**Kick-off memo: six-axis collaborative robot arm with parallel gripper**

Small factories want to load machines and pack parts beside their people, without a fence. They need an arm that two people can lift onto a bench and that a technician can repair on site.

**Targets**
- Volume: 6,000 a year.
- Load: 5 kg on the tool flange, besides the gripper, out to 850 mm from the base axis.
- Motion: 180°/s on every axis, and a full turn each way from its middle. Positions repeat within 0.05 mm.
- Gripper: parts 20 to 60 mm wide, held with 130 N.
- The arm must feel pushes and twists at the tool in all six directions.
- Mass: 24 kg at most, with gripper and cable.
- Supply: 48 V, 200 W on average. One cable from the control box is all that reaches the arm, and nothing may hang along its links.
- The emergency stop cuts the supply. The arm must then hold itself and its load.
- A single fault in a joint's sensing or control must be noticed and must stop the arm.
- The arm meets IP54. The gripper works in the dry.
- A failed joint can be changed on site with hand tools.

**Must fit**
- Bench: a round pad of 170 mm (cable entry excepted), four M8 threads on a 132 mm circle, and two 8 mm dowels on the same circle, midway between threads.
- Tools: ISO 9409-1-50-4-M6, and an eight-pin M8 socket that gives 24 V at 1 A.

**Cost and means**
Works cost is to stay under 6,500 euros, gripper included. We are a precision machine shop with an assembly hall. We can't make or test precision gears. Special tooling must pay for itself within two years, and one person must be able to build and test each joint at a bench.

**Design reasoning**

**What the shoulder and the wrist must carry**

1. **Lengths and loads.** I take 425 mm for the upper arm, 392.2 mm for the forearm and 99.7 mm for the wrist. With the tool pointing down, its face can stand 425 + 392.2 + 99.7 = 917 mm out, so the arm needn't be straight at 850 mm. At full stretch the payload asks 5 × 9.81 × 0.917 = 45 N m of the shoulder. Arm and gripper add about 71 N m by my mass estimate, which makes 116 N m. The wrist needs about 10.5 N m.

**Slow, strong and without play**

2. **Gear.** One arcminute of play in a planetary gear moves the tool 917 × 0.00029 = 0.27 mm, five times the allowance. I therefore buy hollow strain wave units, 101:1, with their crossed roller bearings. Size 25 gives 108 N m continuously and 150 N m at peak. The 1.7 N m frameless motor gives 1.7 × 101 × 0.65 = 112 N m, so the gear sets the rating. Full speed is 30 × 101 = 3,030 rpm. The shoulder's 116 N m is thus good for moves, not for endless holding. A larger gear would also add weight at the elbow.

3. **Two joint sizes.** One size throughout would be simplest. But a large gear and motor weigh 1.87 kg against 0.47 kg for the small set. Three large sets in the wrist would add 4.2 kg, which takes the arm to 25.8 kg and the shoulder to about 150 N m, its whole peak. The wrist gets size 14 gears: 11 N m continuously, 28 N m at peak.

**Wires that twist with six axes**

4. **No slip rings.** Travel is limited, so six slip rings would be cost without use. Power and data run through a tube in each joint and twist freely. The base has 170 mm of free wire where AWG22 needs 120 mm for a full turn. Shoulder and elbow have 124 mm where AWG24 needs 105 mm. The wrists have 97 mm where AWG26 needs 91 mm, the tightest case.

**Holding when the supply is cut**

5. **Brake.** A spring-applied disc brake for 1.6 N m needs about 1.6 / (2 × 0.2 × 0.0225) = 178 N, which its magnet must lift. I put a six-armed star on the motor shaft instead, held by a wave washer so that it slips under shock. A spring of about 1 N lifts a pin between the arms, and a small solenoid holds it down. A shim sets the slip at 1.6 to 2.2 N m, or 162 to 222 N m at the output. That is above the load and below the gear's momentary 284 N m. The price is a drop: up to 60° / 101 = 0.6° at the shoulder, or 9.5 mm at the tool. The elbow can add 5 mm, and wrist 1 another 1 mm. That can squeeze a hand under the tool, so before release shoulder and elbow must each get a second pin, half a gap from the first. It cuts the drop to about 8 mm; how hard that still presses has to be measured. The second pin's solenoid is 15 mm tall and must pass through the drive board, 8 mm above its seat. So the board's layout has to be worked out anew first, with another opening and a feed for the coil.

**Joints that come off on site**

6. **Large seams.** A bolted flange on a 102 mm circle would need 222 / (0.15 × 0.051) = 29 kN, or eight M4 screws at 3.9 kN each. Instead two toothed ridges meet inside a split vee clamp with two M5 screws. Fifteen teeth bear, each with 222 / 0.043 / 15 = 344 N. The sixteenth is wider, so the seam closes one way only.

7. **Wrist seams.** A sleeve slides over a 67 mm spigot and takes eight radial M3 screws. At the small brake's 35 N m each carries 35 / 0.0335 / 8 = 131 N.

**Links between the joints**

8. **Arm tubes.** A cast upper arm would need a long core. At 1° of draft, its wall would grow by 4 mm over the tube's 236 mm. Extruded 6063 tubes, 86 and 75 mm across with 3 mm walls, are sawn to length and bonded to turned ends. The upper arm's 24 mm lap sees 0.9 MPa at 222 N m of twist. A dowel in each end sets the angle between the two.

9. **Elbow bend.** The elbow's output must turn a right angle into the forearm while narrowing from 115 to 94 mm. No straight core could leave such a bend, so it is gravity die-cast in A356 round a sand core.

10. **Foot.** It is 149 mm across. The bolt heads lie flush in pockets that open upward, so a key reaches them past the base joint.

**Knowing position and force**

11. **Two encoders.** One magnet ring turns with the motor, the other with the cable tube and so with the output. Each has its own read head. Two processors on each drive board compare them.

12. **Force sensor.** Motor current would hide what gear friction takes: 35% of 116 N m at 0.917 m is 44 N at the tool. The tool flange therefore hangs on three gauged spokes, 6 × 7 mm, and touches nothing else rigid. I estimate that 10 N m tilts it by 1.2 mrad, or 0.29 mm at the fingertips, 239 mm from the spokes.

**A gripper on 24 volts**

13. **Electric drive.** Air would need a second line. A gear motor turns one pinion between two racks, so the fingers centre the part. Each rack gets 3.3 / 0.0072 / 2 = 229 N. Dry guide rods take about 99 N of that, which leaves 130 N.

**How the pieces are made**

- Housings: A380, die-cast and machined. 36,000 a year have to repay the dies. Walls have draft, and the seats carry at least 0.3 mm of stock. Wrist 2 has a neck 26.6 mm longer than the other small ones.
- Foot, tube ends, output flanges, clamps, sensor and tool flange: turned aluminium, then milled or drilled. The output flanges, clamps and sensor are 7075.
- Input shafts: 42CrMo4, turned, with hardened and ground seal tracks. Rotor and brake hubs: turned free-cutting steel.
- End shields and gripper body: die-cast A380. Encoder plates and foot cover: stamped 5052. Brake stars: stamped spring steel.
- Caps: moulded PC-ABS. Flat rings and finger pads: moulded rubber. Cap gaskets: die-cut foam. Wear rings: turned acetal.
- Pinion: sintered. Racks: phosphor bronze, with cut teeth. Fingers and their holders: sawn aluminium.
- Bought: gears, motors, bearings, seals, magnet rings, solenoids, gauges, connectors and fasteners.

**Order of assembly and service**

1. Build each joint on the bench: seal and stator into the housing, then shaft with bearings and end shield, then gear and output flange.
2. Choose the brake's shim on a slip test. Fit brake, encoders and drive board.
3. Build upward from the foot, closing each clamp. Plug in the wires of each joint once it is on; their plugs pass the joints. Bolt the foot down once the base joint is on it and its cover is shut.
4. Screw on the wrists and the sensor.
5. Seat the flat rings, fit the split bushes round the wires, and fit the caps.
6. Fit the gripper. It comes off by four radial screws and its plug.

**Check against the brief**

- Reach: met, 917 mm against 850.
- 5 kg: only just reached at 850 mm, by estimate. The shoulder needs about 116 × 850 / 917 = 108 N m there, all that its gear bears continuously, so the masses must be checked before dies are ordered. If they come out higher, the shoulder needs a larger gear and a larger motor, and so a third joint size, unless the buyer accepts 5 kg at 850 mm for moves only. At full stretch 116 N m exceeds 108 N m, which allows moves but no continuous holding. It stays under the 150 N m peak. The wrist is as tight, with about 10.5 of its 11 N m used. Held in level fingers, about 2.6 kg is the continuous limit, by estimate; more than that takes larger gears, so the buyer must say whether it is enough.
- 180°/s: to be tested under load.
- Full turn each way: missed at the elbow. Folded, wrist 1 comes within 425 − 392 = 33 mm of the shoulder axis and would strike the base joint. About 160° each way is free. A shorter forearm wouldn't help, as wrist 2 lies in the upper arm's plane and would strike it, so I ask the buyer whether this will do. The other five joints can turn that far, but on a wide bench the upper arm meets its surface first, and with the wrist folded back the tool can meet the forearm. The wires' life is to be tested.
- 0.05 mm: to be tested.
- Gripper: width met, 16 to 66 mm between the pads. With dry guides the 130 N is only just reached, by estimate; to be tested.
- Six-way force sensing: to be tested.
- Mass: met by estimate, 20.6 kg of arm and cable and 1 kg of gripper make 21.6 kg against 24. Two people lift 10.8 kg each.
- 48 V and 200 W average: to be tested. The shoulder alone draws 108 × 3.14 / 0.65 = 522 W while it lifts at full speed.
- Holding without supply: missed, as the tool can drop 9.5 + 5 + 1 = 15.5 mm before the brakes catch. The model still lacks the second pins at shoulder and elbow, which would cut this to about 8 mm. Once caught, the arm holds by calculation, 162 N m against 116 and 25 N m against 10.5. Friction may drift with wear, so at each start the control tries every closed brake with its motor, until motor and weight together put the full load's torque on it, and refuses to move if one slips. The gripper's motor has a brake of its own; the grip that it keeps is to be tested.
- Single faults: to be tested.
- IP54: to be tested.
- One cable, nothing along the links: met. Only the gripper's short lead shows, at the tool.
- Joint change with hand tools: met, with new cable ties. The arm must then be calibrated again.
- Bench and tool faces: met. The foot is 149 mm on the 170 mm pad, with four M8 bolts and seats for two 8 mm dowels on its 132 mm circle. The tool face has four M6 threads on 50 mm.
- Tool supply: the gripper takes 0.7 A of the 1 A. The output is to be tested.
- Cost: not costed. Two joint sizes, die-cast housings, sawn tubes and the small solenoids serve it. The sum against 6,500 euros, and the tooling's payback against two years, must be worked out before any tool is paid for.
- One person per joint: not shown. Building and testing a whole joint alone has to be tried at the bench.
- Work without a fence: not shown. Stopping distances and contact forces have to be measured, and the speeds near people set by them.

design.py (build123d, millimetres) builds the pieces and their assembly, and ends with product, the parts list, where each made piece names the folder of its shop programs. Part 1 of 3:

FILE: design.py
"""Six-axis collaborative arm, 5 kg and 850 mm, with an electric parallel gripper."""

from math import atan, cos, degrees, hypot, pi, radians, sin, tan
from types import SimpleNamespace
from typing import NamedTuple

from build123d import *


# ---- Axes
SHOULDER_HEIGHT, UPPER_ARM, FOREARM = 162.5, 425, 392.2
SHOULDER_OFFSET, ELBOW_OFFSET = 138, 131
WRIST_1, WRIST_2, WRIST_3 = 126.3, 99.7, 99.6
POSE, FOOT_TURN = (160, 16, -100, 98, 87, 0), -20
FROM_ZERO = (90, -74, -100, 8, -93, 180)  # how far each axis stands from the controller's zero, the middle of its travel
TRAVEL, SPEED, RATIO, EFFICIENCY = 360, 180, 101, 0.65

# ---- Fits and stock
EDGE, PLAY, PRESS, BOND, BEARING_FIT = 0.3, 0.02, 0.02, 0.03, 0.006  # lead-in, and on the radius: pilot, press fit, glue line, m5 seat
CENTRING, SHIELD_FIT = 0.005, 0.01  # on the radius: the play of the ground gear unit, and the end shield's light press, which line up shaft and gear
STOCK, DRAFT, ROOM_DRAFT = 0.5, 2, 1.1  # die castings
PITCH = {2: 0.4, 2.5: 0.45, 3: 0.5, 4: 0.7, 5: 0.8, 6: 1, 8: 1.25}
CLEAR = {2: 2.2, 3: 3.4, 4: 4.5, 5: 5.3, 6: 6.6, 8: 8.5}
HEAD = {2: (3.8, 1.5), 2.5: (4.5, 2), 3: (5.5, 2.5), 4: (7, 3), 5: (8.5, 4), 6: (10, 5), 8: (13, 6)}  # ISO 4762: head, key
DRILL_POINT, SEAL_LEAD_IN = 118, 20
BOARD = 1.6

# ---- Clamped connection: two toothed ridges in the vee of a split ring
SEAM, FACE_GAP, RIDGE_TIP, RIDGE_DEPTH, NECK_WALL, FLANK = 6.5, 0.2, 2.6, 3, 3, 30
TEETH, TOOTH_APEX, TOOTH_TIP = 16, 1.8, 1.3
ODD_TOOTH, ODD_HOLLOW = 2, 3  # so much wider than the rest: the odd tooth is only a key, with 0.25 of room on each flank
CLAMP_WIDTH, CLAMP_GAP, CLAMP_SEAT, CLAMP_SCREW, CLAMP_BORE, CLAMP_THREAD = 11.4, 1.2, 9.4, 4.2, 9, 11.5
RING_WALL, RING_GRIP = 1.3, 0.75  # a flat ring has its stretched outside and its unstretched bore
RING_LIP, RING_SQUEEZE = 0.8, 0.3  # each edge is a lip that presses on a shoulder or a wear ring
WIDE = SimpleNamespace(name="Large", ring_r=57.5, ridge=46, tube_r=43, collar=5.5, flare=20)
NARROW = SimpleNamespace(name="Forearm", ring_r=47, ridge=35, tube_r=37.5, collar=5.5, flare=17)
FLARE_NECK, FLARE_BLEND = 3, 5  # each cone blends into a neck of the tube's size

# ---- Screwed connection: a sleeve over a spigot, with a ring of countersunk M3
SPIGOT_R, SLEEVE, SLEEVE_SEAT, WRIST_RING, WRIST_SCREWS = 33.5, 6.7, 0.3, 7, 8
SINK_D, SUNK_HEAD, SUNK_RIM = 6.5, 6.3, 5.5  # ISO 14581 M3: the cone, and the rim at which it is cut off

# ---- Joint modules. Origin where the axis meets the port's axis; +z toward the cap, +x out of the port
RIM_SLOPE, GASKET, GASKET_FREE, GASKET_WIDTH, CAP_WASHER = 23, 1, 1.5, 3.1, 1  # closed-cell foam, squeezed by a third
CAP_WALL, CAP_LIP, CAP_LIP_OUT, LIP_BLEND, CAP_DRAFT = 2, 2.5, 1.5, 0.6, 1.5
NOTCH_R, NOTCH_FAN, NOTCH_DRAFT = 3.5, 12, 4  # each cap screw lies in a notch that widens outward
NOTCH_WALL, CAP_BOSS_R = 1.5, 3.1
CAP_SKIRT, SKIRT_PLAY, SKIRT_ENDS = 1.7, 0.2, (0.7, 0.85)  # the lip hangs over the rim, and runs out toward the port
PANEL_AT, PANEL_W, PANEL_TOP, PANEL_OUT = 150, 20, 39, 0.2  # the raised panel of the small caps
RIB_AT, RIB_W, RIB_OUT = 180, 3, 0.5  # their rib, from the lip to the rear screw
LARGE = SimpleNamespace(
    name="Large", r=58, ring_r=WIDE.ring_r, shoulder=-63.5, neck=61.5, blend=7,
    rim=36.5, crown=66, crown_tilt=6, cap_edge=11, cap_floor=7, cap_screw=12,
    pillar_r=49.5, pillars=(45, 135, 225, 315), cap_posts=(10, 6, 6, 10),
    # the inside of the joint
    room_r=53.8, seat=-23, web=-18.5, floor=-17, deck=14, window=(18, 28, 10),
    gear=25, gear_r=55, gear_pcd=102, screws=12, m=4, gear_screw=30, brim=3, rollers=19, race_r=44, race=3.5,
    spline_r=42.5, spline=10, spline_pcd=77, spline_screws=16, spline_at=180 / TEETH, pitch_r=31.75, flange_screw=25, flange_grip=6, flange_face=-66.5,
    bearing="6805", shaft_r=12.5, shaft_bore=10.5, inner_ring_r=14.4, bearing_r=18.5, bearing_w=7, waves=4, circlip=1.5, circlip_r=19, circlip_w=2.3, seal_r=16, seal_w=4,
    tube_r=10, tube_bore=8.5, tube_bearing="F6704", tube_bearing_r=13.5, guide_r=7, bundle=2.7,
    stator_r=42.5, stack=16, winding=5.5, stator_rim=2.2, gap_r=31.5, rotor_bore=25.5, motor_z=-12,
    pin_r=36, brake_at=180, leads_at=108, head_at=270, gear_mean=108, peak=150, motor_torque=1.7, motor_amps=11.2, motor_lead="AWG16",
    code_bore=15, code_r=28, pole_pairs=64, star_bore=20, star_root=27, friction_r=25, washer_sheet=0.7, washer_free=2.6, washer_force=205,
    snap=SimpleNamespace(t=1.75, groove_r=18.75, back=4.4, lug=6, hole=2.5, gap=5.6))
SMALL = SimpleNamespace(
    name="Small", r=38.5, ring_r=38, shoulder=-45.7, neck=47, blend=6,
    rim=24, crown=58, crown_tilt=3, cap_edge=13, cap_floor=2, cap_screw=6,
    pillar_r=29.5, pillars=(60, 180, 300), cap_posts=(13, 13, 13),
    # the inside of the joint
    room_r=34.8, seat=-22.5, web=-19, floor=-17.5, deck=5, window=(14, 26, 9),
    gear=14, gear_r=35, gear_pcd=64, screws=8, m=3, gear_screw=20, brim=2.5, rollers=12, race_r=27, race=2.2,
    spline_r=25, spline=6, spline_pcd=44, spline_screws=8, spline_at=0, pitch_r=17.8, flange_screw=16, flange_grip=5.5, flange_face=-53,
    bearing="6803", shaft_r=8.5, shaft_bore=6.5, inner_ring_r=9.95, bearing_r=13, bearing_w=5, waves=3, circlip=1.2, circlip_r=13.35, circlip_w=1.75, seal_r=11.5, seal_w=3,
    tube_r=6, tube_bore=5, tube_bearing="F6701", tube_bearing_r=9, guide_r=6, bundle=1.9,
    stator_r=25, stack=8, winding=4, stator_rim=1.6, gap_r=17.5, rotor_bore=13, motor_z=-11,
    pin_r=22, brake_at=100, leads_at=330, head_at=152, gear_mean=11, peak=28, motor_torque=0.25, motor_amps=3.4, motor_lead="AWG22",
    code_bore=7.5, code_r=15, pole_pairs=32, star_bore=11, star_root=16, friction_r=15, washer_sheet=0.3, washer_free=2.3, washer_force=55,
    snap=SimpleNamespace(t=1.2, groove_r=10.5, back=2.8, lug=4.2, hole=2, gap=3.6))
LONG_NECK = SMALL.neck + WRIST_1 - WRIST_2
PILLAR, SLEEVE_WALL, HUB_WALL, SEAL_WEB, AIR_GAP = 6, 3.2, 3, 1.5, 0.6
SHIELD, SHIELD_PILOT, SHIELD_ROOF, PRELOAD, CIRCLIP_PLAY, CIRCLIP_LAND = 3, 2, 1.5, 1, 0.1, 1.3
# Each seal's track is smaller than the seat behind it, so that neither wave generator nor bearing is pressed over it.
SHAFT_STEP, TRACK_UNDER = 0.5, 0.05  # on the radius; the gear seal's track stays within h11
TRACK_RUN_OUT = 0.6  # beyond the flange seal
LOWER_POST, PLATE, UPPER_POST, POST_AF = 14, 4, 8, 5.5
# A wave washer on a shim and a circlip presses the dry star against the hub's hard collar. At a friction of 0.15 to 0.30 it slips at
# 136 to 272 N m of a large joint's output and 21 to 42 of a small one's: the load asks 116 and 10.5, and the gears bear 284 and 54 for a moment.
# Each brake is tried before it goes in, and its shim chosen from 1 to 1.6 in steps of 0.1 for 1.6 to 2.2 N m (small: 0.25 to 0.35).
STAR, STAR_ARMS, STAR_RISE, BRAKE_WASHER, BRAKE_WAVES, BRAKE_SHIM = 1, 6, 6.7, 1.3, 3, 1.3
WASHER_BITE = 0.2  # how far the wave washer is drawn into star and shim
PIN_D, PIN_HEAD_D, PIN_HEAD, PIN_STROKE, PIN_BOSS, BRAKE_SPRING = 4, 7.5, 2, 2.2, 1, 3
SPRING_D, SPRING_WIRE, SPRING_COILS, SPRING_FREE = 5.6, 0.35, 4, 8
# A 48 V pulse drives 990 ampere-turns through the solenoid, for over 3 N against the spring's 0.6 to 1.1 N; 6 V then hold it.
SOLENOID_R, SOLENOID, SOLENOID_THREAD, FINE_PITCH, COIL_OHMS = 6.5, 15, 6, 0.5, 72
TUBE_HEAD, TUBE_STEP, TUBE_PLAY, TUBE_BEARING, BEARING_RIM, BEARING_RIM_W = 1.2, 0.5, 0.01, 4, 0.75, 0.8
# Each code ring has two nonius tracks of fine poles on a steel back. Their field dies within 2 mm; the other ring's sensor is 8.5 mm away.
CODE_RING, POLE, TRACK_SPACING, READ_GAP, READ_CHIP = 1.5, 1.28, 3.6, 0.4, 0.9
READ_HEAD, HEAD_HOLES, HEAD_PLUG = (-4, 14, 10.5), ((6.5, 8), (10.5, -8)), 9.5  # from, to, half width
HEAT_BLOCK, HEAT_AT, HEAT_SCREW, GAP_PAD = (12, 26, 5), (34.5, 17), 8, 3  # under a large board's inverter
WEAR_FLANGE, WEAR_SPIGOT, WEAR_WALL = 0.7, 2.4, 1
for s in (LARGE, SMALL):
    s.face = s.shoulder + WEAR_FLANGE
    s.bearing_floor = s.seat + s.seal_w + SEAL_WEB
    s.lower_bearing = s.bearing_floor + PRELOAD
    s.shield_top = s.deck + SHIELD
    s.roof = s.shield_top - SHIELD_ROOF
    s.upper_bearing = s.roof - s.bearing_w
    s.circlip_z = s.upper_bearing - s.circlip - CIRCLIP_PLAY
    s.shield_end = s.circlip_z - CIRCLIP_LAND
    s.race_z = s.seat - s.brim - s.rollers
    s.spline_z = s.race_z - 1 - s.spline
    s.nose_r = s.shaft_r - SHAFT_STEP
    s.flange_track, s.gear_track = s.nose_r - SHAFT_STEP, s.shaft_r - TRACK_UNDER
    s.star_z = s.shield_top + STAR_RISE
    s.shim_z = s.star_z - BRAKE_WASHER - BRAKE_SHIM
    s.snap_z = s.shim_z - s.snap.t
    s.plate_z = s.shield_top + LOWER_POST
    s.head_z = s.plate_z + PLATE
    s.chip_r = s.pole_pairs * POLE / pi - TRACK_SPACING / 2
    s.motor_code_z = s.plate_z - BOARD - READ_CHIP - READ_GAP - CODE_RING
    s.output_code_z = s.head_z + BOARD + READ_CHIP + READ_GAP
    s.shaft_top = s.motor_code_z - 1.3
    s.tube_top = s.output_code_z + CODE_RING + 1
    s.board_z = s.head_z + UPPER_POST
    s.disc_r = s.pillar_r + 4
    s.lead_r = s.stator_r - s.stator_rim - 2
    s.tie_r = s.stator_r - 2
    s.spring_z = s.shield_top + PIN_BOSS
    s.rated = min(s.gear_mean, round(s.motor_torque * RATIO * EFFICIENCY))
    s.amps = round(s.motor_amps * s.rated / (s.motor_torque * RATIO * EFFICIENCY), 1)

# ---- Foot: four M8 bolts on a 132 circle, and seats for two 8 mm dowels
FOOT_R, FOOT_SKIRT, FOOT_WAIST, FOOT_PCD, FOOT_DOWEL = 74.5, 22, 78, 132, 8
FOOT_SEAM = SHOULDER_HEIGHT + LARGE.shoulder - SEAM
POCKET_FLOOR, POCKET_R, POCKET_AT, POCKET_FAN, POCKET_BLEND = 26, 8.5, 67, 60, 2
BOLT_SEAT, BOLT_BORE, FOOT_BOLT = 18, 13.5, 30  # the heads lie flush, and the bolts go 12 into the bench
FOOT_ROOM_R, FOOT_ROOF, FOOT_COVER_R, FOOT_COVER_PCD, FOOT_RECESS, EARTH_AT = 51, 62, 59.5, 111, 4, 45.2
FOOT_COVER, DOWEL_SEAT, M3_THREAD, EARTH_THREAD = 1.5, 10, 6, 8.5
FOOT_SEAL_R, FOOT_CORD, FOOT_REBATE = 53, 1.5, 1.15
CABLE_HEIGHT, CABLE_D, CABLE_HOLE, CABLE_AT = 13, 9, 14, 270

# ---- Links
BEND_SEAM = 68.5
BEND_TOP = ELBOW_OFFSET + LARGE.shoulder - SEAM
TUBE_WALL, TUBE_SKIM, TUBE_LAP, TUBE_BOND, END_COLLAR = 3, 0.5, 24, 0.1, 1.5
KEY, KEY_LENGTH, KEY_HOLE, KEY_OUT, KEY_AT, KEYWAY = 3, 6, 8, 1.1, 19, 1.7  # a dowel in each spigot runs in the tube's one keyway
UPPER_TUBE = UPPER_ARM - 2 * (LARGE.neck + 2 * SEAM + WIDE.flare)
FOREARM_TUBE = FOREARM - (BEND_SEAM + SEAM + NARROW.flare) - (SMALL.neck + WRIST_RING + END_COLLAR)

# ---- Sensor flange, ISO 9409-1-50-4-M6. Origin on the tool face, +z outward, +x toward the M8 socket
TOOL_R, TOOL_FACE_R, TOOL_STEP, TOOL_BEVEL = 37.5, 31.5, 6.5, 3.5
TOOL_PCD, TOOL_RECESS_R, TOOL_RECESS, TOOL_DOWEL, TOOL_SINK = 50, 15.75, 6.2, 6, 7
SOCKET_Z, SOCKET_FLAT, SOCKET_FLAT_W, SOCKET_OUT, SOCKET_IN = -36, 35.5, 12, 43, 28
TOOL_NECK = SMALL.neck + WRIST_3 - WRIST_2
TOOL_ROOM_R, TOOL_FLOOR, TOOL_GAP, SOCKET_WAY = 33, -18, 0.5, 10
SENSOR_COLLAR = 1  # black like wrist 3's flat ring, whose thrust it keeps off the floating flange
SENSOR_R, SENSOR_ROOM_R, SENSOR_HUB_R, HUB_PCD, HUB_SINK = 32.5, 30, 13.5, 18, 2
SPOKES, SPOKE_Z, SPOKE, SPOKE_W, SPOKE_ROOT, SPOKE_END, WINDOW_W = (60, 180, 300), -26, 7, 6, 14, 28, 6
# Half way along each spoke, a shear bridge on its face reads the force across it, and one on its flank the force along the tool's axis.
GAUGE, GAUGE_R = 0.3, (SPOKE_ROOT + SPOKE_END) / 2
TOOL_AMPS = 1  # at 24 V on the M8 socket
TOOL_POST, TOOL_POST_R, TOOL_POSTS, STOP_PINS = 6, 25.5, (90, 210, 330), (30, 150, 270)

# ---- Gripper, in the tool's frame; the fingers travel along y
GRIP_R, GRIP_PAD, GRIP_PAD_W, GRIP_TOP, GRIP_DRAFT, GRIP_WALL = 37.5, 39, 39, 118, 0.7, 3
BARREL_TOP, BARREL_DRAFT, GRIP_HEAD = 84, 1.8, (47, 46)
NOSE, NOSE_W, NOSE_TOP, LED_AT, NOSE_SCREWS = 56, 30, 48, 45, ((48.5, 9), (48.5, -9))
NOSE_COVER, NOSE_BOSS_R, NOSE_BOSS = 2, 2.9, 8
GRIP_CABLE, GRIP_CABLE_D, PLUG_TURN, BUSH_AT, BUSH_HOLE = 48, 4, -45, (42, 38), 7
COUPLING, COUPLING_SPIGOT_R, COUPLING_SPIGOT, GRIP_SCREWS = 6, 34.5, 9, (35, 145, 215, 325)
GRIP_COVER, COVER_SCREWS = 3, ((19.4, 15), (19.4, -15), (-19.4, 15), (-19.4, -15))
MODULE, PINION_TEETH, PINION_W, BACKLASH = 0.8, 18, 10, 0.1
RACK_H, RACK_BACK, RACK_FROM, RACK_TO, CHANNEL, GRIP_DECK = 18, 16, -25.4, 15, 35, 3  # a rack ends on the floors of two tooth gaps
RACK_POST, POST_X, POST_SCREW, RACK_ROOM = 16, 13.3, 4, 0.4
GUIDE, GUIDE_LENGTH, GUIDE_PLAY, GUIDE_X, GUIDE_Z = 5, 75, 0.03, 12.2, (3.7, 10.7)  # each rack runs on two rods
MOTOR_R, MOTOR_LENGTH, MOTOR_PILOT_R, MOTOR_PCD, MOTOR_SHAFT, MOTOR_FLAT = 16, 70, 8, 26, 6, 2.5
GRIP_TORQUE, GRIP_FORCE = 3.3, 130  # each rack is pushed with 229 N; its guides take 71 N of that when greased, and 99 N when dry
GRIP_BOARD_R, GRIP_BOARD_Z, GRIP_POST_R, GRIP_POSTS, GRIP_RIB = 32.5, 17.5, 29, (50, 180, 310), 6
CUBE, CUBE_Z, OPEN, STROKE = 60, 178, 3, 25
HOLDER_WALL, HOLDER_H, HOLDER_FOOT, HOLDER_HEEL = 8, 54, 25, 34
HOLDER_FILLET, HOLDER_ROOT, HOLDER_SCREW = 3, 2, 30  # the fullest grip, 158 N, gives 100 MPa where leg and wall meet
FINGER_W, FINGER_T, FINGER_L, FINGER_RISE = 20, 6, 58, 37
FINGER_SCREW, FINGER_PIN = (-3, 10), (5.5, 5)  # across and along the finger
FINGER_PAD, PAD_TOE_IN, PAD_FROM = 1.5, 0.2, 20  # thicker toward the tip by what the finger springs open
CHANNEL_Z = GRIP_TOP - RACK_H - 2 * RACK_ROOM
RACK_Z = CHANNEL_Z + RACK_ROOM
HOLDER_Z = GRIP_TOP + GRIP_COVER + 0.5
PITCH_R = MODULE * PINION_TEETH / 2
RACK_AT = 6 * pi * MODULE  # the post's place as the fingers hold the cube: six pitches from the pinion


# ======== Sketches and tools
class Round(NamedTuple):
    """A rounded corner of a turned profile."""
    r: float
    z: float
    radius: float


def broken(corners):
    """The profile with each (r, z, chamfer) corner cut off."""
    points = []
    for k, corner in enumerate(corners):
        if len(corner) == 2 or isinstance(corner, Round):
            points.append(corner)
            continue
        r, z, size = corner
        for other in (corners[k - 1], corners[(k + 1) % len(corners)]):
            share = size / hypot(other[0] - r, other[1] - z)
            points.append((r + (other[0] - r) * share, z + (other[1] - z) * share))
    return points


def section(corners, plane=Plane.XZ):
    points = broken(corners)
    with BuildSketch(plane) as sketch:
        Polygon(*[p[:2] for p in points], align=None)
        for p in points:
            if isinstance(p, Round):
                fillet(sketch.vertices().sort_by_distance((p.r, p.z, 0))[0], p.radius)
    return sketch.sketch


def turned(corners):
    with BuildPart() as part:
        revolve(section(corners), Axis.Z)
    return part.part


def band(bore, r, z0, z1, edge=EDGE):
    """The profile of a plain ring."""
    return [(x, z, edge) if edge and x else (x, z) for x, z in ((bore, z0), (r, z0), (r, z1), (bore, z1))]


def lean(depth, angle=DRAFT):
    return depth * tan(radians(angle))


def polar(r, angle, z=0):
    return r * cos(radians(angle)), r * sin(radians(angle)), z


def around(count, first=0):
    return [first + 360 * k / count for k in range(count)]


def upward(r, angles, z):
    return [Rot(0, 0, a) * Pos(r, 0, z) for a in angles]


def downward(r, angles, z):
    return [at * Rot(180, 0, 0) for at in upward(r, angles, z)]


def outward(r, angles, z):
    return [at * Rot(0, 90, 0) for at in upward(r, angles, z)]


def point_of(d):
    return d / 2 / tan(radians(DRILL_POINT / 2))


def drill_depth(m, depth):
    return depth + 2 * PITCH[m]


def drilled(d, depth):
    """A blind hole down from the origin."""
    return turned([(0, 0.2), (d / 2, 0.2), (d / 2, -depth), (0, -depth - point_of(d))])


def reamed(d, depth):
    """A blind reamed hole down from the origin, with its pilot drill."""
    pilot, deep = d / 2 - 0.1, depth + 0.6
    return turned([(0, 0.2), (d / 2, 0.2), (d / 2, -depth), (pilot, -depth), (pilot, -deep), (0, -deep - point_of(2 * pilot))])


def tapped(m, depth):
    """A blind thread down from the origin, with its tap drill."""
    core, deep = (m - PITCH[m]) / 2, drill_depth(m, depth)
    return turned([(0, 0), (m / 2, 0), (m / 2, -depth), (core, -depth), (core, -deep), (0, -deep - point_of(2 * core))])


def countersunk(depth):
    """The hole for a countersunk M3, down from the origin."""
    r = CLEAR[3] / 2
    return turned([(0, 0.2), (SINK_D / 2 + 0.2, 0.2), (r, r - SINK_D / 2), (r, -depth), (0, -depth)])


def block(length, width, z0, z1, angle=DRAFT, corner=0.0, x=0.0):
    """A drafted block that has its size at z0 and narrows toward z1."""
    with BuildPart() as part:
        with BuildSketch(Plane.XY.offset(z0)), Locations((x, 0)):
            RectangleRounded(length, width, corner) if corner else Rectangle(length, width)
        extrude(amount=z1 - z0, taper=angle)
    return part.part


def vee(at, r, fan, reach=30):
    """A vee that opens toward +x, with a round root about x = at."""
    apex = at - r / sin(radians(fan))
    y = lean(at + reach - apex, fan)
    return [Round(apex, 0, r), (at + reach, -y), (at + reach, y)]


PORT = Rot(0, 90, 0)


# ======== Clamped and screwed connections
RIDGE_ROOT = RIDGE_TIP + lean(RIDGE_DEPTH, FLANK)


def bore_of(c):
    return c.ridge - RIDGE_DEPTH - NECK_WALL


def ridge(c, seam, way):
    """The ridge's profile from the bore's mouth to the neck's root; the body lies that way from the seam."""
    neck = c.ridge - RIDGE_DEPTH
    return [(bore_of(c), seam + way * FACE_GAP), (c.ridge, seam + way * FACE_GAP), (c.ridge, seam + way * RIDGE_TIP),
            (neck, seam + way * RIDGE_ROOT), (neck, seam + way * SEAM)]


def tooth(c, extra, tip):
    """A tooth along +x that points down from the seam; the odd one is wider by extra."""
    root, land = (extra / 2 + (TOOTH_APEX - z) / tan(radians(FLANK)) for z in (-FACE_GAP, tip))
    outline = [(-root, FACE_GAP), *([(-land, -tip), (land, -tip)] if land else [(0, -tip)]), (root, FACE_GAP)]
    with BuildPart() as part:
        extrude(section(outline, Plane.YZ.offset(bore_of(c) - 1)), c.ridge - bore_of(c) + 2, dir=(1, 0, 0))
    return part.part


def teeth(c, tip=TOOTH_TIP):
    """The ring of teeth; run to their apex, they are the hollows of the mating face."""
    with BuildPart() as part:
        add(tooth(c, ODD_TOOTH if tip < TOOTH_APEX else ODD_HOLLOW, tip))
        with Locations(upward(0, around(TEETH)[1:], 0)):
            add(tooth(c, 0, tip))
        if tip < TOOTH_APEX:
            revolve(section(band(bore_of(c), c.ridge, -SEAM, SEAM, 0)), Axis.Z, mode=Mode.INTERSECT)
    return part.part


def ridge_cut(c, seam):
    """What the lathe takes off a cast boss to leave the ridge and its shoulder."""
    reach = c.ring_r + 2
    return [(bore_of(c) - 2, seam + 2), (bore_of(c) - 2, seam - FACE_GAP), *ridge(c, seam, -1)[1:], (reach, seam - SEAM), (reach, seam + 2)]


def clamp_profile(c):
    lip, root, half = c.ridge - RIDGE_DEPTH + 0.4, c.ridge + 0.3, CLAMP_WIDTH / 2
    mouth, floor = (RIDGE_TIP + lean(c.ridge - r, FLANK) for r in (lip, root))
    outer = c.ring_r - RING_WALL
    return [(lip, -half), (outer, -half, EDGE), (outer, half, EDGE), (lip, half), (lip, mouth), (root, floor), (root, -floor), (lip, -mouth)]


def make_clamp_half(c):
    """Both halves are alike: notched for the head at one end, tapped at the other."""
    x = c.ridge + CLAMP_SCREW
    with BuildPart() as part:
        revolve(section(clamp_profile(c)), Axis.Z)
        split(bisect_by=Plane.XZ.offset(-CLAMP_GAP / 2), keep=Keep.BOTTOM)
        with Locations(Pos(x, CLAMP_SEAT, 0) * Rot(-90, 0, 0)):
            Cylinder(CLEAR[5] / 2, 2 * CLAMP_SEAT, mode=Mode.SUBTRACT)
            Cylinder(CLAMP_BORE / 2, c.ring_r, align=(Align.CENTER, Align.CENTER, Align.MIN), mode=Mode.SUBTRACT)
            Box(CLAMP_BORE, CLAMP_BORE, c.ring_r, align=(Align.MIN, Align.CENTER, Align.MIN), mode=Mode.SUBTRACT)
        with Locations(Pos(-x, CLAMP_GAP / 2, 0) * Rot(90, 0, 0)):
            add(tapped(5, CLAMP_THREAD), mode=Mode.SUBTRACT)
    return part.part


def flat_ring_profile(r, gap):
    bore, half = r - RING_WALL - RING_GRIP, gap / 2 + RING_SQUEEZE
    return [(bore, -half, r - bore - RING_LIP), (r, -half), (r, half), (bore, half, r - bore - RING_LIP)]


def make_flat_ring(r, gap):
    return turned(flat_ring_profile(r, gap))


CLAMP_RING = 2 * SEAM
SLEEVE_R = SMALL.ring_r - RING_WALL
WRIST_ANGLES = around(WRIST_SCREWS, 180 / WRIST_SCREWS)
SPIGOT_SCREW = SLEEVE_SEAT + SLEEVE / 2  # from the spigot's face
SPIGOT_THREAD = 6


# ======== Joint housing
def rim_plane(s, lift=0.0):
    slope = radians(RIM_SLOPE)
    return Plane((0, 0, s.rim), x_dir=(cos(slope), 0, sin(slope)), z_dir=(-sin(slope), 0, cos(slope))).offset(lift)


def housing_skin(s, neck):
    """Barrel and neck with their blend, with stock on both faces."""
    with BuildPart() as part:
        Cylinder(s.r, 4 * s.r, rotation=(0, 0, 180))
        with Locations(PORT):
            Cylinder(s.ring_r, 3 * s.r, align=(Align.CENTER, Align.CENTER, Align.MIN))
        fillet(part.edges().filter_by(GeomType.BSPLINE), s.blend)
        split(bisect_by=rim_plane(s), keep=Keep.BOTTOM)
        split(bisect_by=Plane.XY.offset(s.face - STOCK))
        split(bisect_by=Plane.YZ.offset(neck + STOCK), keep=Keep.BOTTOM)
    return part.part


def core_joint(s):
    """Radius and height at which the two cores meet in the shaft's hole."""
    return s.shaft_r + 1.2, s.seat + s.seal_w + SEAL_WEB / 2


def motor_room(s):
    """The cored room under the cap: bearing hub, stator sleeve, and the pockets between the pillars."""
    top, deck, hub = 2 * s.r, s.deck + STOCK, s.lower_bearing + s.bearing_w
    bearing, stator, shelf = s.bearing_r - STOCK, s.stator_r - EDGE, s.stator_r - s.stator_rim + 0.7
    sleeve = s.stator_r + SLEEVE_WALL
    hole, joint = core_joint(s)
    with BuildPart() as part:
        revolve(section([
            (0, joint), (hole, joint), (hole + 0.1, s.bearing_floor + STOCK), (bearing - lean(s.bearing_w), s.bearing_floor + STOCK), (bearing, hub),
            (s.bearing_r + HUB_WALL, hub), Round(s.bearing_r + HUB_WALL + lean(hub - s.web, 3), s.web, 1),
            Round(shelf - lean(s.motor_z - s.web), s.web, 1), (shelf, s.motor_z + STOCK), (stator - lean(deck - s.motor_z, 1.5), s.motor_z + STOCK), (stator, deck),
            (sleeve, deck), Round(sleeve + lean(deck - s.floor), s.floor, 0.8), Round(s.room_r + lean(s.floor, ROOM_DRAFT), s.floor, 0.4),
            (s.room_r + lean(top, ROOM_DRAFT), top), (0, top)]), Axis.Z)
        root = PILLAR / 2 + lean(deck - s.floor + 1, ROOM_DRAFT)
        for at in upward(sleeve - 1.5, s.pillars, 0):
            rib = section([(-root, s.floor - 1), (root, s.floor - 1), (PILLAR / 2, deck), (-PILLAR / 2, deck)], Plane(at * Plane.YZ.location))
            extrude(rib, s.r - sleeve, dir=at.x_axis.direction, mode=Mode.SUBTRACT)
    return part.part


def gear_room(s):
    """The cored room for the gear, as a profile."""
    mouth, seat, seal = s.face - STOCK, s.seat - STOCK, s.seal_r - STOCK
    hole, joint = core_joint(s)
    return [(0, mouth), (s.gear_r - EDGE, mouth), Round(s.gear_r - EDGE - lean(seat - mouth, 1), seat, 1), (seal, seat),
            (seal - lean(s.seal_w, 3), seat + s.seal_w), (hole + 0.1, seat + s.seal_w), (hole, joint), (0, joint)]


def port_boss(s, neck):
    """Radius and end of the boss that is cast on the port, and the radius of its pocket."""
    if s is LARGE:
        return WIDE.ridge + STOCK, neck + SEAM + EDGE, bore_of(WIDE)
    return SLEEVE_R + STOCK, neck + SLEEVE + STOCK, SPIGOT_R - 1.2


def port_room(s, neck):
    """The ribbed pocket in the port, the window for the wires, and on large joints the groove that cores out the neck."""
    boss, end, pocket = port_boss(s, neck)
    wide, high, middle = s.window
    with BuildPart() as part:
        with Locations(PORT):
            add(turned([(0, 0), (pocket - lean(end, 1.5), 0), (pocket, end), (0, end)]))
            if s is LARGE:
                inner, outer, slope = boss + 0.4, s.ring_r - 3, lean(neck, 1)
                add(turned([(inner + slope, 0), (outer - slope, 0), (outer, neck + STOCK), (inner, neck + STOCK)]))
        with Locations([PORT * Rot(0, 0, a) for a in (60, 90, 120)]):
            add(block(2 * pocket + 6, 6, 0, s.r - 3, 1.8), mode=Mode.SUBTRACT)
        Cylinder(s.r - 0.3, 4 * s.r, rotation=(0, 0, 180), mode=Mode.SUBTRACT)
        with Locations(PORT):
            add(block(high, wide, s.r + 1, s.room_r - 2, 3, 4, -middle))
    return part.part


def make_housing_casting(s, neck):
    boss, end, _ = port_boss(s, neck)
    with BuildPart() as part:
        add(housing_skin(s, neck))
        with Locations(PORT):
            add(turned([(0, neck), (boss + lean(end - neck), neck), (boss, end), (0, end)]))
        add(motor_room(s), mode=Mode.SUBTRACT)
        revolve(section(gear_room(s)), Axis.Z, mode=Mode.SUBTRACT)
        add(port_room(s, neck), mode=Mode.SUBTRACT)
    return part.part


def gear_thread(s):
    return s.floor - s.seat + 2


POST_THREAD = 5.5


def housing_seats(s):
    """Gear seat, seal seat, shaft hole and bearing seat."""
    hole, hub = s.shaft_r + 2, s.lower_bearing + s.bearing_w
    return [(s.gear_r, s.face, EDGE), (s.gear_r, s.seat), (s.seal_r, s.seat, EDGE), (s.seal_r, s.seat + s.seal_w), (hole, s.seat + s.seal_w), (hole, s.bearing_floor),
            (s.bearing_r, s.bearing_floor), (s.bearing_r, hub - EDGE), (s.bearing_r + 2 * EDGE, hub + EDGE)]


def stator_seat(s):
    """The stator's shelf and bore, and the tops of the pillars."""
    return [(s.stator_r - s.stator_rim, s.motor_z), (s.stator_r, s.motor_z), (s.stator_r, s.deck, EDGE), (s.room_r - 0.2, s.deck), (s.room_r - 0.2, s.deck + 1)]


def sleeve_profile(neck):
    """The sleeve of a small joint's port, from its seat round to the shoulder."""
    return [(SPIGOT_R, neck - SLEEVE_SEAT), (SPIGOT_R, neck + SLEEVE, EDGE), (SLEEVE_R, neck + SLEEVE), (SLEEVE_R, neck)]


def make_housing(s, neck):
    with BuildPart() as part:
        add(make_housing_casting(s, neck))
        revolve(section([(0, s.face - 1), (s.r + 3, s.face - 1), (s.r + 3, s.face), *housing_seats(s), (0, s.deck)]), Axis.Z, mode=Mode.SUBTRACT)
        revolve(section([*stator_seat(s), (s.gap_r, s.deck + 1)]), Axis.Z, mode=Mode.SUBTRACT)
        with Locations(downward(s.gear_pcd / 2, around(s.screws), s.seat)):
            add(tapped(s.m, gear_thread(s)), mode=Mode.SUBTRACT)
        with Locations(upward(s.pillar_r, s.pillars, s.deck)):
            add(tapped(3, POST_THREAD), mode=Mode.SUBTRACT)
        if s is LARGE:
            with Locations(PORT):
                add(turned(ridge_cut(WIDE, neck + SEAM)), mode=Mode.SUBTRACT)
            with Locations(PORT * Pos(0, 0, neck + SEAM)):
                add(teeth(WIDE, TOOTH_APEX), mode=Mode.SUBTRACT)
        else:
            with Locations(PORT):
                add(turned([(0, neck - SLEEVE_SEAT), *sleeve_profile(neck), (s.r + 3, neck), (s.r + 3, neck + SLEEVE + 1), (0, neck + SLEEVE + 1)]), mode=Mode.SUBTRACT)
            with Locations([PORT * at for at in outward(SLEEVE_R, WRIST_ANGLES, neck + SLEEVE / 2)]):
                add(countersunk(5), mode=Mode.SUBTRACT)
    return part.part


# ======== Cap
def cap_dome(s, wall=0.0):
    """The cap's drafted side and tilted crown, or the room inside them."""
    r, top = s.r - 0.5 - wall, s.crown + 10
    with BuildPart() as part:
        revolve(section([(0, 0), (r + lean(s.rim, CAP_DRAFT), 0), (r - lean(top - s.rim, CAP_DRAFT), top), (0, top)]), Axis.Z)
        split(bisect_by=Plane(Pos(0, 0, s.crown - wall) * Rot(0, -s.crown_tilt, 0)), keep=Keep.BOTTOM)
        fillet(part.faces().sort_by(Axis.Z)[-1].edges(), s.cap_edge - wall)
    return part.part


def cap_posts(s):
    """Angle and top of each post that the cap is screwed to."""
    return [(a, s.board_z + BOARD + length) for a, length in zip(s.pillars, s.cap_posts)]


def cap_notch(s, angle, z, r):
    """A notch that opens upward and outward from a cap screw."""
    rise = 20
    with BuildPart() as part:
        top = Plane(downward(0, [angle], z + rise)[0])
        extrude(section(vee(s.pillar_r, r + lean(rise, NOTCH_DRAFT), NOTCH_FAN), top), rise, taper=NOTCH_DRAFT)
    return part.part


def cap_parting(s):
    """All that lies under the edge of the cap's skirt."""
    reach, (start, end) = s.r + 30, (share * s.r for share in SKIRT_ENDS)
    edge = [(x, s.rim + lean(x, RIM_SLOPE) + lift / cos(radians(RIM_SLOPE))) for x, lift in ((-reach, -CAP_SKIRT), (start, -CAP_SKIRT), (end, GASKET), (reach, GASKET))]
    with BuildPart() as part:
        extrude(section([*edge, (reach, -s.r), (-reach, -s.r)]), reach, both=True)
    return part.part


def cap_room(s):
    with BuildPart() as part:
        Cylinder(s.r + SKIRT_PLAY, 4 * s.r)
        split(bisect_by=rim_plane(s, GASKET), keep=Keep.BOTTOM)
        add(cap_dome(s, CAP_WALL))
        for angle, z in cap_posts(s):
            add(cap_notch(s, angle, z + s.cap_floor - CAP_WALL, NOTCH_R + NOTCH_WALL), mode=Mode.SUBTRACT)
            with Locations(polar(s.pillar_r, angle, z)):
                Cone(CAP_BOSS_R, CAP_BOSS_R + lean(s.cap_floor, ROOM_DRAFT), s.cap_floor, align=(Align.CENTER, Align.CENTER, Align.MIN), mode=Mode.SUBTRACT)
    return part.part


def cap_panel(s):
    r = s.r + PANEL_OUT
    with BuildPart() as part:
        revolve(section([(0, 0), (r + lean(s.rim, CAP_DRAFT), 0), (r - lean(PANEL_TOP - s.rim, CAP_DRAFT), PANEL_TOP), (0, PANEL_TOP)]), Axis.Z)
        with Locations(Rot(0, 0, PANEL_AT)):
            add(block(PANEL_W, PANEL_W, 0, s.crown, CAP_DRAFT, 0, r), mode=Mode.INTERSECT)
    return part.part


def cap_rib(s):
    with BuildPart() as part:
        add(cap_dome(s, -RIB_OUT))
        with Locations(Rot(0, 0, RIB_AT)):
            add(block(PANEL_W, RIB_W + lean(s.crown, CAP_DRAFT), 0, s.crown, CAP_DRAFT, 0, s.r), mode=Mode.INTERSECT)
    return part.part


def cap_outside(s):
    lip = s.r + CAP_LIP_OUT
    with BuildPart() as part:
        revolve(section([(0, 0), (lip + lean(s.rim, 1), 0), (lip - lean(s.rim + 10, 1), 2 * s.rim + 10), (0, 2 * s.rim + 10)]), Axis.Z)
        split(bisect_by=rim_plane(s, GASKET + CAP_LIP), keep=Keep.BOTTOM)
        add(cap_dome(s))
        fillet(part.faces().filter_by(rim_plane(s)).edges(), LIP_BLEND)
        if s is SMALL:
            add([cap_panel(s), cap_rib(s)])
        add(cap_parting(s), mode=Mode.SUBTRACT)
        for angle, z in cap_posts(s):
            add(cap_notch(s, angle, z + s.cap_floor, NOTCH_R), mode=Mode.SUBTRACT)
            with Locations(polar(s.pillar_r, angle, z)):
                Cylinder(CLEAR[3] / 2, s.cap_floor, align=(Align.CENTER, Align.CENTER, Align.MIN), mode=Mode.SUBTRACT)
    return part.part


def make_cap(s):
    with BuildPart() as part:
        add(cap_outside(s))
        add(cap_room(s), mode=Mode.SUBTRACT)
    return part.part


def gasket_axes(s):
    """Half axes of the gasket's outer and inner ellipse."""
    return [(r / cos(radians(RIM_SLOPE)), r) for r in (s.r - EDGE, s.r - EDGE - GASKET_WIDTH)]


def make_cap_gasket(s):
    outer, inner = gasket_axes(s)
    with BuildPart() as part:
        with BuildSketch():
            Ellipse(*outer)
            Ellipse(*inner, mode=Mode.SUBTRACT)
        extrude(amount=GASKET_FREE)
    return part.part


# ======== Drive train
def lead_in(r, z, rise):
    """The cone that lifts a seal's lip by rise onto the radius r."""
    return [(r - rise, z), (r, z + rise / tan(radians(SEAL_LEAD_IN)))]


def shaft_profile(s):
    """From the gear's end: flange seal's track, wave generator's seat, gear seal's track, and the seats of bearing, rotor hub, bearing and brake hub."""
    start, gear, brake = s.spline_z - s.seal_w, s.spline_z + s.spline + 2, s.roof - EDGE
    body, lower = s.inner_ring_r - 0.2, s.lower_bearing + s.bearing_w
    nose, seat = s.nose_r + PRESS, s.shaft_r + BEARING_FIT
    return [(s.shaft_bore, start), *lead_in(s.flange_track, start, EDGE), *lead_in(nose, s.spline_z + TRACK_RUN_OUT, nose - s.flange_track), (nose, gear),
            *lead_in(s.gear_track, gear, EDGE / 2), (s.gear_track, s.bearing_floor), (seat, s.lower_bearing), (seat, lower), (body, lower, EDGE),
            (body, s.upper_bearing, EDGE), (seat, s.upper_bearing), (seat, brake, 0.2), (nose, brake), (nose, s.shaft_top, EDGE), (s.shaft_bore, s.shaft_top)]


def make_input_shaft(s):
    return turned(shaft_profile(s))


def rotor_hub_profile(s):
    bore, seat, low, top = s.inner_ring_r - 0.2 + BOND, s.rotor_bore - BOND, s.lower_bearing + s.bearing_w + 1, s.motor_z + s.stack
    return [(bore, low, EDGE), (seat, low, EDGE), (seat, top), (seat + 1.5, top), (seat + 1.5, top + 1), (bore, top + 1)]


def make_rotor_hub(s):
    return turned(rotor_hub_profile(s))


def flange_floor(s):
    return s.spline_z - s.seal_w - 0.6


def flange_profile(s):
    back, seal, tube = s.spline_z + 1.5, s.spline_z - s.seal_w, s.tube_r + TUBE_STEP
    inside = [(s.spline_r, back, EDGE), (s.spline_r, s.spline_z), (s.seal_r, s.spline_z, EDGE), (s.seal_r, seal), (s.shaft_r + 0.5, seal),
              (s.shaft_r + 0.5, flange_floor(s)), (tube, flange_floor(s)), (tube, s.flange_face)]
    if s is LARGE:
        return [(bore_of(WIDE), s.flange_face), *ridge(WIDE, s.shoulder - SEAM, 1), (WIDE.ridge, s.shoulder), (WIDE.ridge, back, EDGE), *inside]
    return [(SPIGOT_R - PLAY, s.flange_face, 0.5), (SPIGOT_R - PLAY, back, EDGE), *inside]


def spline_angles(s):
    return around(s.spline_screws, s.spline_at)


def counterbore_of(m):
    return HEAD[m][0] + 0.5


def make_output_flange(s):
    with BuildPart() as part:
        revolve(section(flange_profile(s)), Axis.Z)
        with Locations(downward(s.spline_pcd / 2, spline_angles(s), s.flange_face)):
            CounterBoreHole(CLEAR[s.m] / 2, counterbore_of(s.m) / 2, s.spline_z - s.flange_grip - s.flange_face)
        if s is LARGE:
            with Locations((0, 0, s.shoulder - SEAM)):
                add(teeth(WIDE))
        else:
            with Locations(outward(SPIGOT_R, WRIST_ANGLES, s.flange_face + SPIGOT_SCREW)):
                add(tapped(3, SPIGOT_THREAD), mode=Mode.SUBTRACT)
    return part.part


def cable_tube_profile(s):
    end, head, seat, r = s.flange_face - TUBE_HEAD, s.tube_r + 1.5, s.tube_r + TUBE_STEP + PRESS, s.tube_r - TUBE_PLAY
    return [Round(s.tube_bore, end, 1), (head, end), (head, s.flange_face), (seat, s.flange_face), (seat, flange_floor(s), EDGE), (r, flange_floor(s)),
            (r, s.tube_top, EDGE), (s.tube_bore, s.tube_top, EDGE)]


def make_cable_tube(s):
    """Keeps the wires off the fast shaft and brings the output's angle back to the encoder.
    It is pressed into the flange up to its head, and its far end runs in a ball bearing."""
    return turned(cable_tube_profile(s))


def wear_ring_profile(s):
    bore = s.gear_r - WEAR_WALL
    return [(bore, s.shoulder), (s.ring_r, s.shoulder), (s.ring_r, s.face), (s.gear_r + 2 * PRESS, s.face),
            (s.gear_r + 2 * PRESS, s.face + WEAR_SPIGOT, EDGE), (bore, s.face + WEAR_SPIGOT)]


def make_wear_ring(s):
    return turned(wear_ring_profile(s))


def wire_notches(s, depth):
    """Angle, inner radius and width of the ways for the bus wires and the motor leads."""
    return [(0, s.stator_r + 1.5, s.window[0]), (s.leads_at, s.lead_r + depth, 9)]


def notched_disc(r, notches, z=0.0):
    with BuildSketch(Plane.XY.offset(z)) as sketch:
        Circle(r)
        for angle, inner, width in notches:
            with Locations(Rot(0, 0, angle) * Pos(inner + r / 2, 0)):
                RectangleRounded(r, width, 2, mode=Mode.SUBTRACT)
    return sketch.sketch


def shield_notch(s, inner, width):
    return block(s.r, width, s.shield_top, s.deck - SHIELD_PILOT, 3, 2, inner + s.r / 2)


def make_shield_casting(s):
    under, roof, hub = s.deck - STOCK, s.roof - STOCK, s.bearing_r + HUB_WALL
    pilot, bore, hole = s.stator_r + STOCK, s.bearing_r - STOCK, s.bearing_r - 2.5
    with BuildPart() as part:
        revolve(section([(bore, s.shield_end), (hub, s.shield_end), Round(hub + 0.3, s.deck, 0.8), Round(pilot - 3.2, s.deck, 0.8),
                         (pilot - 3, s.deck - SHIELD_PILOT), (pilot, s.deck - SHIELD_PILOT), (pilot + 0.1, under), (s.disc_r, under),
                         (s.disc_r - 0.2, s.shield_top), (hole + 0.1, s.shield_top), (hole, roof), (bore - 0.3, roof)]), Axis.Z)
        with Locations(polar(s.pin_r, s.brake_at, s.shield_top)):
            Cone(PIN_D + 0.5, PIN_D, PIN_BOSS, align=(Align.CENTER, Align.CENTER, Align.MIN))
        for angle, inner, width in wire_notches(s, -2.5):
            with Locations(Rot(0, 0, angle)):
                add(shield_notch(s, inner, width), mode=Mode.SUBTRACT)
    return part.part


def circlip_groove(s):
    """For a snap ring of the SB series."""
    return band(s.bearing_r - STOCK, s.circlip_r, s.circlip_z, s.upper_bearing, 0)


def make_end_shield(s):
    """Holds the shaft's fixed bearing between its roof and a circlip."""
    with BuildPart() as part:
        add(make_shield_casting(s))
        for cut in (band(0, s.bearing_r, s.shield_end, s.roof, 0), circlip_groove(s), band(s.stator_r + SHIELD_FIT, s.r, s.shield_end, s.deck, 0)):
            revolve(section(cut), Axis.Z, mode=Mode.SUBTRACT)
        with Locations(upward(s.pillar_r, s.pillars, s.shield_top)):
            Hole(CLEAR[3] / 2)
        with Locations(polar(s.pin_r, s.brake_at, s.shield_top)):
            Hole(PIN_D / 2)
    return part.part


# ======== Brake and encoders
def brake_hub_profile(s):
    """Its nose stands on the fixed bearing; the star lies under its collar, and the motor's code ring on top. The groove follows DIN 471."""
    bore, nose, seat, floor, pilot = s.nose_r + PRESS + BOND, s.shaft_r + 1, s.star_bore - BOND, s.snap.groove_r, s.code_bore - BOND
    foot, flank, collar = s.shield_top + 0.5, s.shim_z + CIRCLIP_PLAY, s.star_z + STAR
    top, step = s.motor_code_z + CODE_RING, s.shaft_top + EDGE
    return [(bore, s.roof, EDGE), (nose, s.roof, 0.2), Round(nose, foot, 0.5), (seat, foot, EDGE), (seat, s.snap_z), (floor, s.snap_z), (floor, flank), (seat, flank), (seat, collar),
            (s.friction_r, collar), (s.friction_r, s.motor_code_z), (pilot, s.motor_code_z), (pilot, top, EDGE), (s.shaft_bore, top), (s.shaft_bore, step), (bore, step)]


def make_brake_hub(s):
    return turned(brake_hub_profile(s))


def star_outline(s):
    """Corners of the star, each with its radius; the pin stands between two arms."""
    tip, root = s.pin_r - 1.5, s.star_root
    corners = []
    for angle in around(STAR_ARMS, s.brake_at + 180 / STAR_ARMS):
        for x, y, radius in ((root, -3.5, 2), (tip, -1.6, 0.6), (tip, 1.6, 0.6), (root, 3.5, 2)):
            spot = Vector(x, y).rotate(Axis.Z, angle)
            corners.append(Round(spot.X, spot.Y, radius))
    return corners


def make_brake_star(s):
    with BuildPart() as part:
        extrude(section(star_outline(s), Plane.XY), STAR)
        Hole(s.star_bore)
    return part.part


def brake_pin_profile():
    shank, head = PIN_D / 2 - 0.04, PIN_HEAD_D / 2
    length = BRAKE_SPRING + PIN_STROKE + PIN_BOSS + SHIELD
    return [(0, -length), (shank, -length, EDGE), (shank, 0), (head, 0), (head, PIN_HEAD), (0, PIN_HEAD)]


def make_brake_pin():
    return turned(brake_pin_profile())


def make_brake_spring():
    return turned(band(SPRING_D / 2 - SPRING_WIRE, SPRING_D / 2, 0, BRAKE_SPRING, 0))


def read_heads(s):
    """The motor's head hangs under the encoder plate, and the output's lies on it."""
    return downward(s.chip_r, [s.head_at], s.plate_z) + upward(s.chip_r, [s.head_at], s.head_z)


def head_screws(s):
    return [head * Pos(x, y, BOARD) for head in read_heads(s) for x, y in HEAD_HOLES]


def head_threads(s):
    return [Pos(screw.position.X, screw.position.Y, PLATE) for screw in head_screws(s)]


def heat_screws(z):
    return [Pos(*HEAT_AT, z) * Pos(0, y) for y in (HEAT_SCREW, -HEAT_SCREW)]


def head_notch(s):
    return s.head_at, s.chip_r + READ_HEAD[1] + 0.5, 11


def plate_outline(s):
    return notched_disc(s.disc_r, [*wire_notches(s, 2), head_notch(s)])

def make_encoder_plate(s):
    with BuildPart() as part:
        extrude(plate_outline(s), PLATE)
        with Locations((0, 0, PLATE)):
            CounterBoreHole(s.tube_bearing_r + TUBE_PLAY, s.tube_bearing_r + 1, BEARING_RIM_W)
        with Locations(upward(s.pillar_r, s.pillars, 0) + (heat_screws(0) if s is LARGE else [])):
            Hole(CLEAR[3] / 2)
        with Locations(polar(s.pin_r, s.brake_at)):
            Hole(SOLENOID_THREAD / 2)
        with Locations(head_threads(s)):
            Hole(1)
    return part.part


def make_heat_block():
    """Leads the inverter's heat into the encoder plate, and so by the brass posts and the end shield into the housing."""
    with BuildPart() as part:
        with Locations(HEAT_AT):
            Box(*HEAT_BLOCK, align=(Align.CENTER, Align.CENTER, Align.MIN))
        with Locations(heat_screws(0)):
            Hole(1.5)
    return part.part


def encoder_hub_profile(s):
    """Its sleeve stands on the tube's bearing, which sets the read gap."""
    bore, sleeve, pilot, disc = s.tube_r + PLAY, s.tube_r + 0.75, s.code_bore - BOND, s.output_code_z + CODE_RING
    return [(bore, s.head_z, 0.2), (sleeve, s.head_z), (sleeve, s.output_code_z), (pilot, s.output_code_z, EDGE), (pilot, disc), (pilot + 2, disc),
            (pilot + 2, s.tube_top), (bore, s.tube_top)]


def make_encoder_hub(s):
    return turned(encoder_hub_profile(s))


def make_read_head():
    """Origin under its sensor."""
    start, end, half = READ_HEAD
    with BuildPart() as part:
        with BuildSketch(), Locations(((start + end) / 2, 0)):
            RectangleRounded(end - start, 2 * half, 2)
        extrude(amount=BOARD)
        with Locations(*HEAD_HOLES):
            Hole(CLEAR[2] / 2)
    return part.part


BOARD_HOLE, TIE_HOLE, TIE_POST_R, TIE_POST = 3.2, 3, 4, 8


def round_board(r, notches, post_r, posts):
    with BuildPart() as part:
        extrude(notched_disc(r, notches), BOARD)
        with Locations(upward(post_r, posts, 0)):
            Hole(BOARD_HOLE / 2)
    return part.part


def make_drive_board(s):
    notches = [*wire_notches(s, 6), (s.brake_at, s.pin_r - SOLENOID_R - 0.7, 2 * SOLENOID_R + 1.4), head_notch(s)]
    with BuildPart() as part:
        add(round_board(s.disc_r, notches, s.pillar_r, s.pillars))
        Hole(s.guide_r)
        with Locations((s.tie_r, 0)):
            Hole(TIE_HOLE / 2)
    return part.part


# ======== Foot and links
def foot_profile():
    shoulder = FOOT_SEAM - SEAM
    return [(FOOT_COVER_R + 0.3, 0), (FOOT_R, 0, 0.6), Round(FOOT_R, FOOT_SKIRT, 30), Round(WIDE.ring_r, FOOT_WAIST, 30), (WIDE.ring_r, shoulder, EDGE),
            *ridge(WIDE, FOOT_SEAM, -1)[::-1], (bore_of(WIDE), FOOT_ROOF, 1), (FOOT_ROOM_R, FOOT_ROOF), (FOOT_ROOM_R, FOOT_RECESS + FOOT_REBATE),
            (FOOT_SEAL_R, FOOT_RECESS + FOOT_REBATE), (FOOT_SEAL_R, FOOT_RECESS), (FOOT_COVER_R + 0.3, FOOT_RECESS)]


def bolt_pocket():
    """The vee on +x, blended into its floor."""
    with BuildPart() as part:
        extrude(section(vee(POCKET_AT, POCKET_R, POCKET_FAN), Plane.XY), FOOT_SEAM)
        fillet(part.faces().sort_by(Axis.Z)[0].edges(), POCKET_BLEND)
    return part.part


FOOT_BOLTS, FOOT_DOWELS, COVER_ANGLES = around(4, 45), around(2), around(4, 22.5)


def make_foot():
    with BuildPart() as part:
        revolve(section(foot_profile()), Axis.Z)
        with Locations(upward(0, FOOT_BOLTS, POCKET_FLOOR)):
            add(bolt_pocket(), mode=Mode.SUBTRACT)
        with Locations(upward(FOOT_PCD / 2, FOOT_BOLTS, POCKET_FLOOR)):
            CounterBoreHole(CLEAR[8] / 2, BOLT_BORE / 2, POCKET_FLOOR - BOLT_SEAT)
        with Locations(Pos(0, 0, FOOT_SEAM)):
            add(teeth(WIDE, TOOTH_APEX), mode=Mode.SUBTRACT)
        with Locations(outward(FOOT_R, [CABLE_AT], CABLE_HEIGHT)):
            add(drilled(CABLE_HOLE, FOOT_R - FOOT_ROOM_R + 2), mode=Mode.SUBTRACT)
        with Locations(downward(FOOT_PCD / 2, FOOT_DOWELS, 0)):
            add(reamed(FOOT_DOWEL, DOWEL_SEAT), mode=Mode.SUBTRACT)
        with Locations(downward(FOOT_COVER_PCD / 2, COVER_ANGLES, FOOT_RECESS)):
            add(tapped(3, M3_THREAD), mode=Mode.SUBTRACT)
        with Locations(downward(EARTH_AT, [0], FOOT_ROOF)):
            add(tapped(4, EARTH_THREAD), mode=Mode.SUBTRACT)
    return part.part


def make_foot_cover():
    with BuildPart() as part:
        Cylinder(FOOT_COVER_R, FOOT_COVER, align=(Align.CENTER, Align.CENTER, Align.MIN))
        with Locations(upward(FOOT_COVER_PCD / 2, COVER_ANGLES, 0)):
            Hole(CLEAR[3] / 2)
    return part.part


def lap_of(c):
    return c.tube_r - TUBE_WALL + TUBE_SKIM - TUBE_BOND


def key_seat(c, root):
    """Where the dowel stands out of a spigot that starts at root."""
    return outward(lap_of(c), [0], root + KEY_AT)[0]


def flare_profile(c):
    """From the seam: ridge, collar, cone, neck, and the spigot that is bonded into the tube."""
    lap, root = lap_of(c), SEAM + c.flare
    bore = min(lap - 3.5, bore_of(c) - 1)
    return [*ridge(c, 0, 1), (c.ring_r, SEAM, EDGE), Round(c.ring_r, SEAM + c.collar, 4), Round(c.tube_r, root - FLARE_NECK, FLARE_BLEND), (c.tube_r, root),
            (lap, root), (lap, root + TUBE_LAP, 1), (bore, root + TUBE_LAP, 0.5), (bore, SEAM + 4), (bore_of(c), SEAM)]


def make_tube_flare(c):
    with BuildPart() as part:
        revolve(section(flare_profile(c)), Axis.Z)
        add(teeth(c))
        with Locations(key_seat(c, SEAM + c.flare)):
            Hole(KEY / 2, KEY_HOLE)
    return part.part


def arm_tube_profile(c, length):
    """Each end is bored for its spigot."""
    raw, seat, deep = c.tube_r - TUBE_WALL, lap_of(c) + TUBE_BOND, TUBE_LAP + 1
    return [(seat, 0, 0.5), (c.tube_r, 0), (c.tube_r, length), (seat, length, 0.5), (seat, length - deep), (raw, length - deep - TUBE_SKIM), (raw, deep + TUBE_SKIM), (seat, deep)]


def make_arm_tube(c, length):
    with BuildPart() as part:
        revolve(section(arm_tube_profile(c, length)), Axis.Z)
        Box(c.tube_r - TUBE_WALL + KEYWAY, KEY + 2 * PLAY, length, align=(Align.MIN, Align.CENTER, Align.MIN), mode=Mode.SUBTRACT)
    return part.part


END_ROOT = SLEEVE_SEAT + WRIST_RING + END_COLLAR


def forearm_end_profile():
    lap, collar, bore = lap_of(NARROW), SLEEVE_SEAT + WRIST_RING, SPIGOT_R - SPIGOT_THREAD + 0.5
    return [(bore, 0, 0.5), (SPIGOT_R - PLAY, 0, 0.5), (SPIGOT_R - PLAY, collar), (NARROW.tube_r, collar), (NARROW.tube_r, END_ROOT), (lap, END_ROOT),
            (lap, END_ROOT + TUBE_LAP, 1), (lap - 3.5, END_ROOT + TUBE_LAP, 0.5), (lap - 3.5, END_ROOT + 3), (bore, END_ROOT)]


def make_forearm_end():
    with BuildPart() as part:
        revolve(section(forearm_end_profile()), Axis.Z)
        with Locations(outward(SPIGOT_R, WRIST_ANGLES, SPIGOT_SCREW)):
            add(tapped(3, SPIGOT_THREAD + 1), mode=Mode.SUBTRACT)
        with Locations(key_seat(NARROW, END_ROOT)):
            Hole(KEY / 2, KEY_HOLE)
    return part.part


def bend_body(wall=0.0):
    """The elbow's bend: circles that fan from the wide seam to the narrow one."""
    x, z = BEND_SEAM - SEAM, BEND_TOP - SEAM
    circles = []
    for angle in range(0, 91, 15):
        across, down, _ = polar(1, angle)
        inner = Vector(x - (x - WIDE.ring_r) * across, 0, z - (z - NARROW.ring_r) * down)
        outer = Vector(x - (x + WIDE.ring_r) * across, 0, z - (z + NARROW.ring_r) * down)
        span = inner - outer
        plane = Plane((inner + outer) / 2, x_dir=span, z_dir=span.cross(Vector(0, 1, 0)))
        circles.append(Wire.make_circle(span.length / 2 - wall, plane))
    return Solid.make_loft(circles)


BEND_WALL, BEND_STOCK = 4.5, 1.5
BEND_ENDS = ((WIDE, Pos(0, 0, BEND_TOP)), (NARROW, PORT * Pos(0, 0, BEND_SEAM)))
TIE_LUG, TIE_LUG_REACH = 3, 7  # a lug in the narrow bore carries the post that the forearm's wires are tied to
TIE_LUG_R = bore_of(NARROW) - TIE_LUG_REACH
BEND_TIE = PORT * Pos(-TIE_LUG_R, 0, BEND_SEAM - SEAM - BEND_WALL)


def bend_core(reach=0.0):
    """The sand core: the bend's room behind a wall at each end, and the two bores."""
    with BuildPart() as part:
        add(bend_body(BEND_WALL))
        for c, at in BEND_ENDS:
            split(bisect_by=Plane(at).offset(-SEAM - BEND_WALL), keep=Keep.BOTTOM)
        for c, at in BEND_ENDS:
            with Locations(at):
                add(turned(band(0, bore_of(c), -SEAM - BEND_WALL - 1, BEND_STOCK + reach, 0)))
        with BuildSketch(Plane(BEND_TIE)):
            SlotCenterPoint((-TIE_LUG_REACH / 2, 0), (0, 0), 2 * TIE_POST_R)
        extrude(amount=TIE_LUG, mode=Mode.SUBTRACT)
    return part.part


def bend_outside():
    with BuildPart() as part:
        add(bend_body())
        for c, at in BEND_ENDS:
            boss = c.ridge + BEND_STOCK
            with Locations(at):
                add(turned([(0, -SEAM), (c.ring_r, -SEAM), (c.ring_r - EDGE, 1 - SEAM), Round(boss, BEND_STOCK + 0.7 - SEAM, 1.5),
                            (boss, BEND_STOCK - 0.4), (bore_of(c), BEND_STOCK), (0, BEND_STOCK)]))
    return part.part


def make_elbow_counterpart():
    with BuildPart() as part:
        add(bend_body())
        for c, at in BEND_ENDS:
            with Locations(at):
                add(turned([(0, -FACE_GAP), *ridge(c, 0, -1)[1:], (0, -SEAM)]))
                add(teeth(c, TOOTH_APEX), mode=Mode.SUBTRACT)
        add(bend_core(), mode=Mode.SUBTRACT)
        with Locations(BEND_TIE * Pos(0, 0, TIE_LUG)):
            Hole(TIE_HOLE / 2, TIE_LUG)
    return part.part


# ======== Force-torque sensor and tool flange
TOOL_SEAT = SLEEVE_SEAT - TOOL_NECK
SENSOR_STEP_R, SENSOR_STEP = SPIGOT_R + 1.8, TOOL_SEAT + 2.6
SEAL_CORD, SEAL_GAP = 1, 0.8
HUB_TOP, HUB_THREAD, STOP_PIN_R, STOP_PIN_HOLE, STOP_PIN_SEAT = TOOL_FLOOR + 1, 7.2, 26.5, 3.4, 6
TOOL_SCREWS, TOOL_THREAD, HUB_SCREWS = around(4, 45), 10, around(6, 30)
TOOL_TIE = -5.5
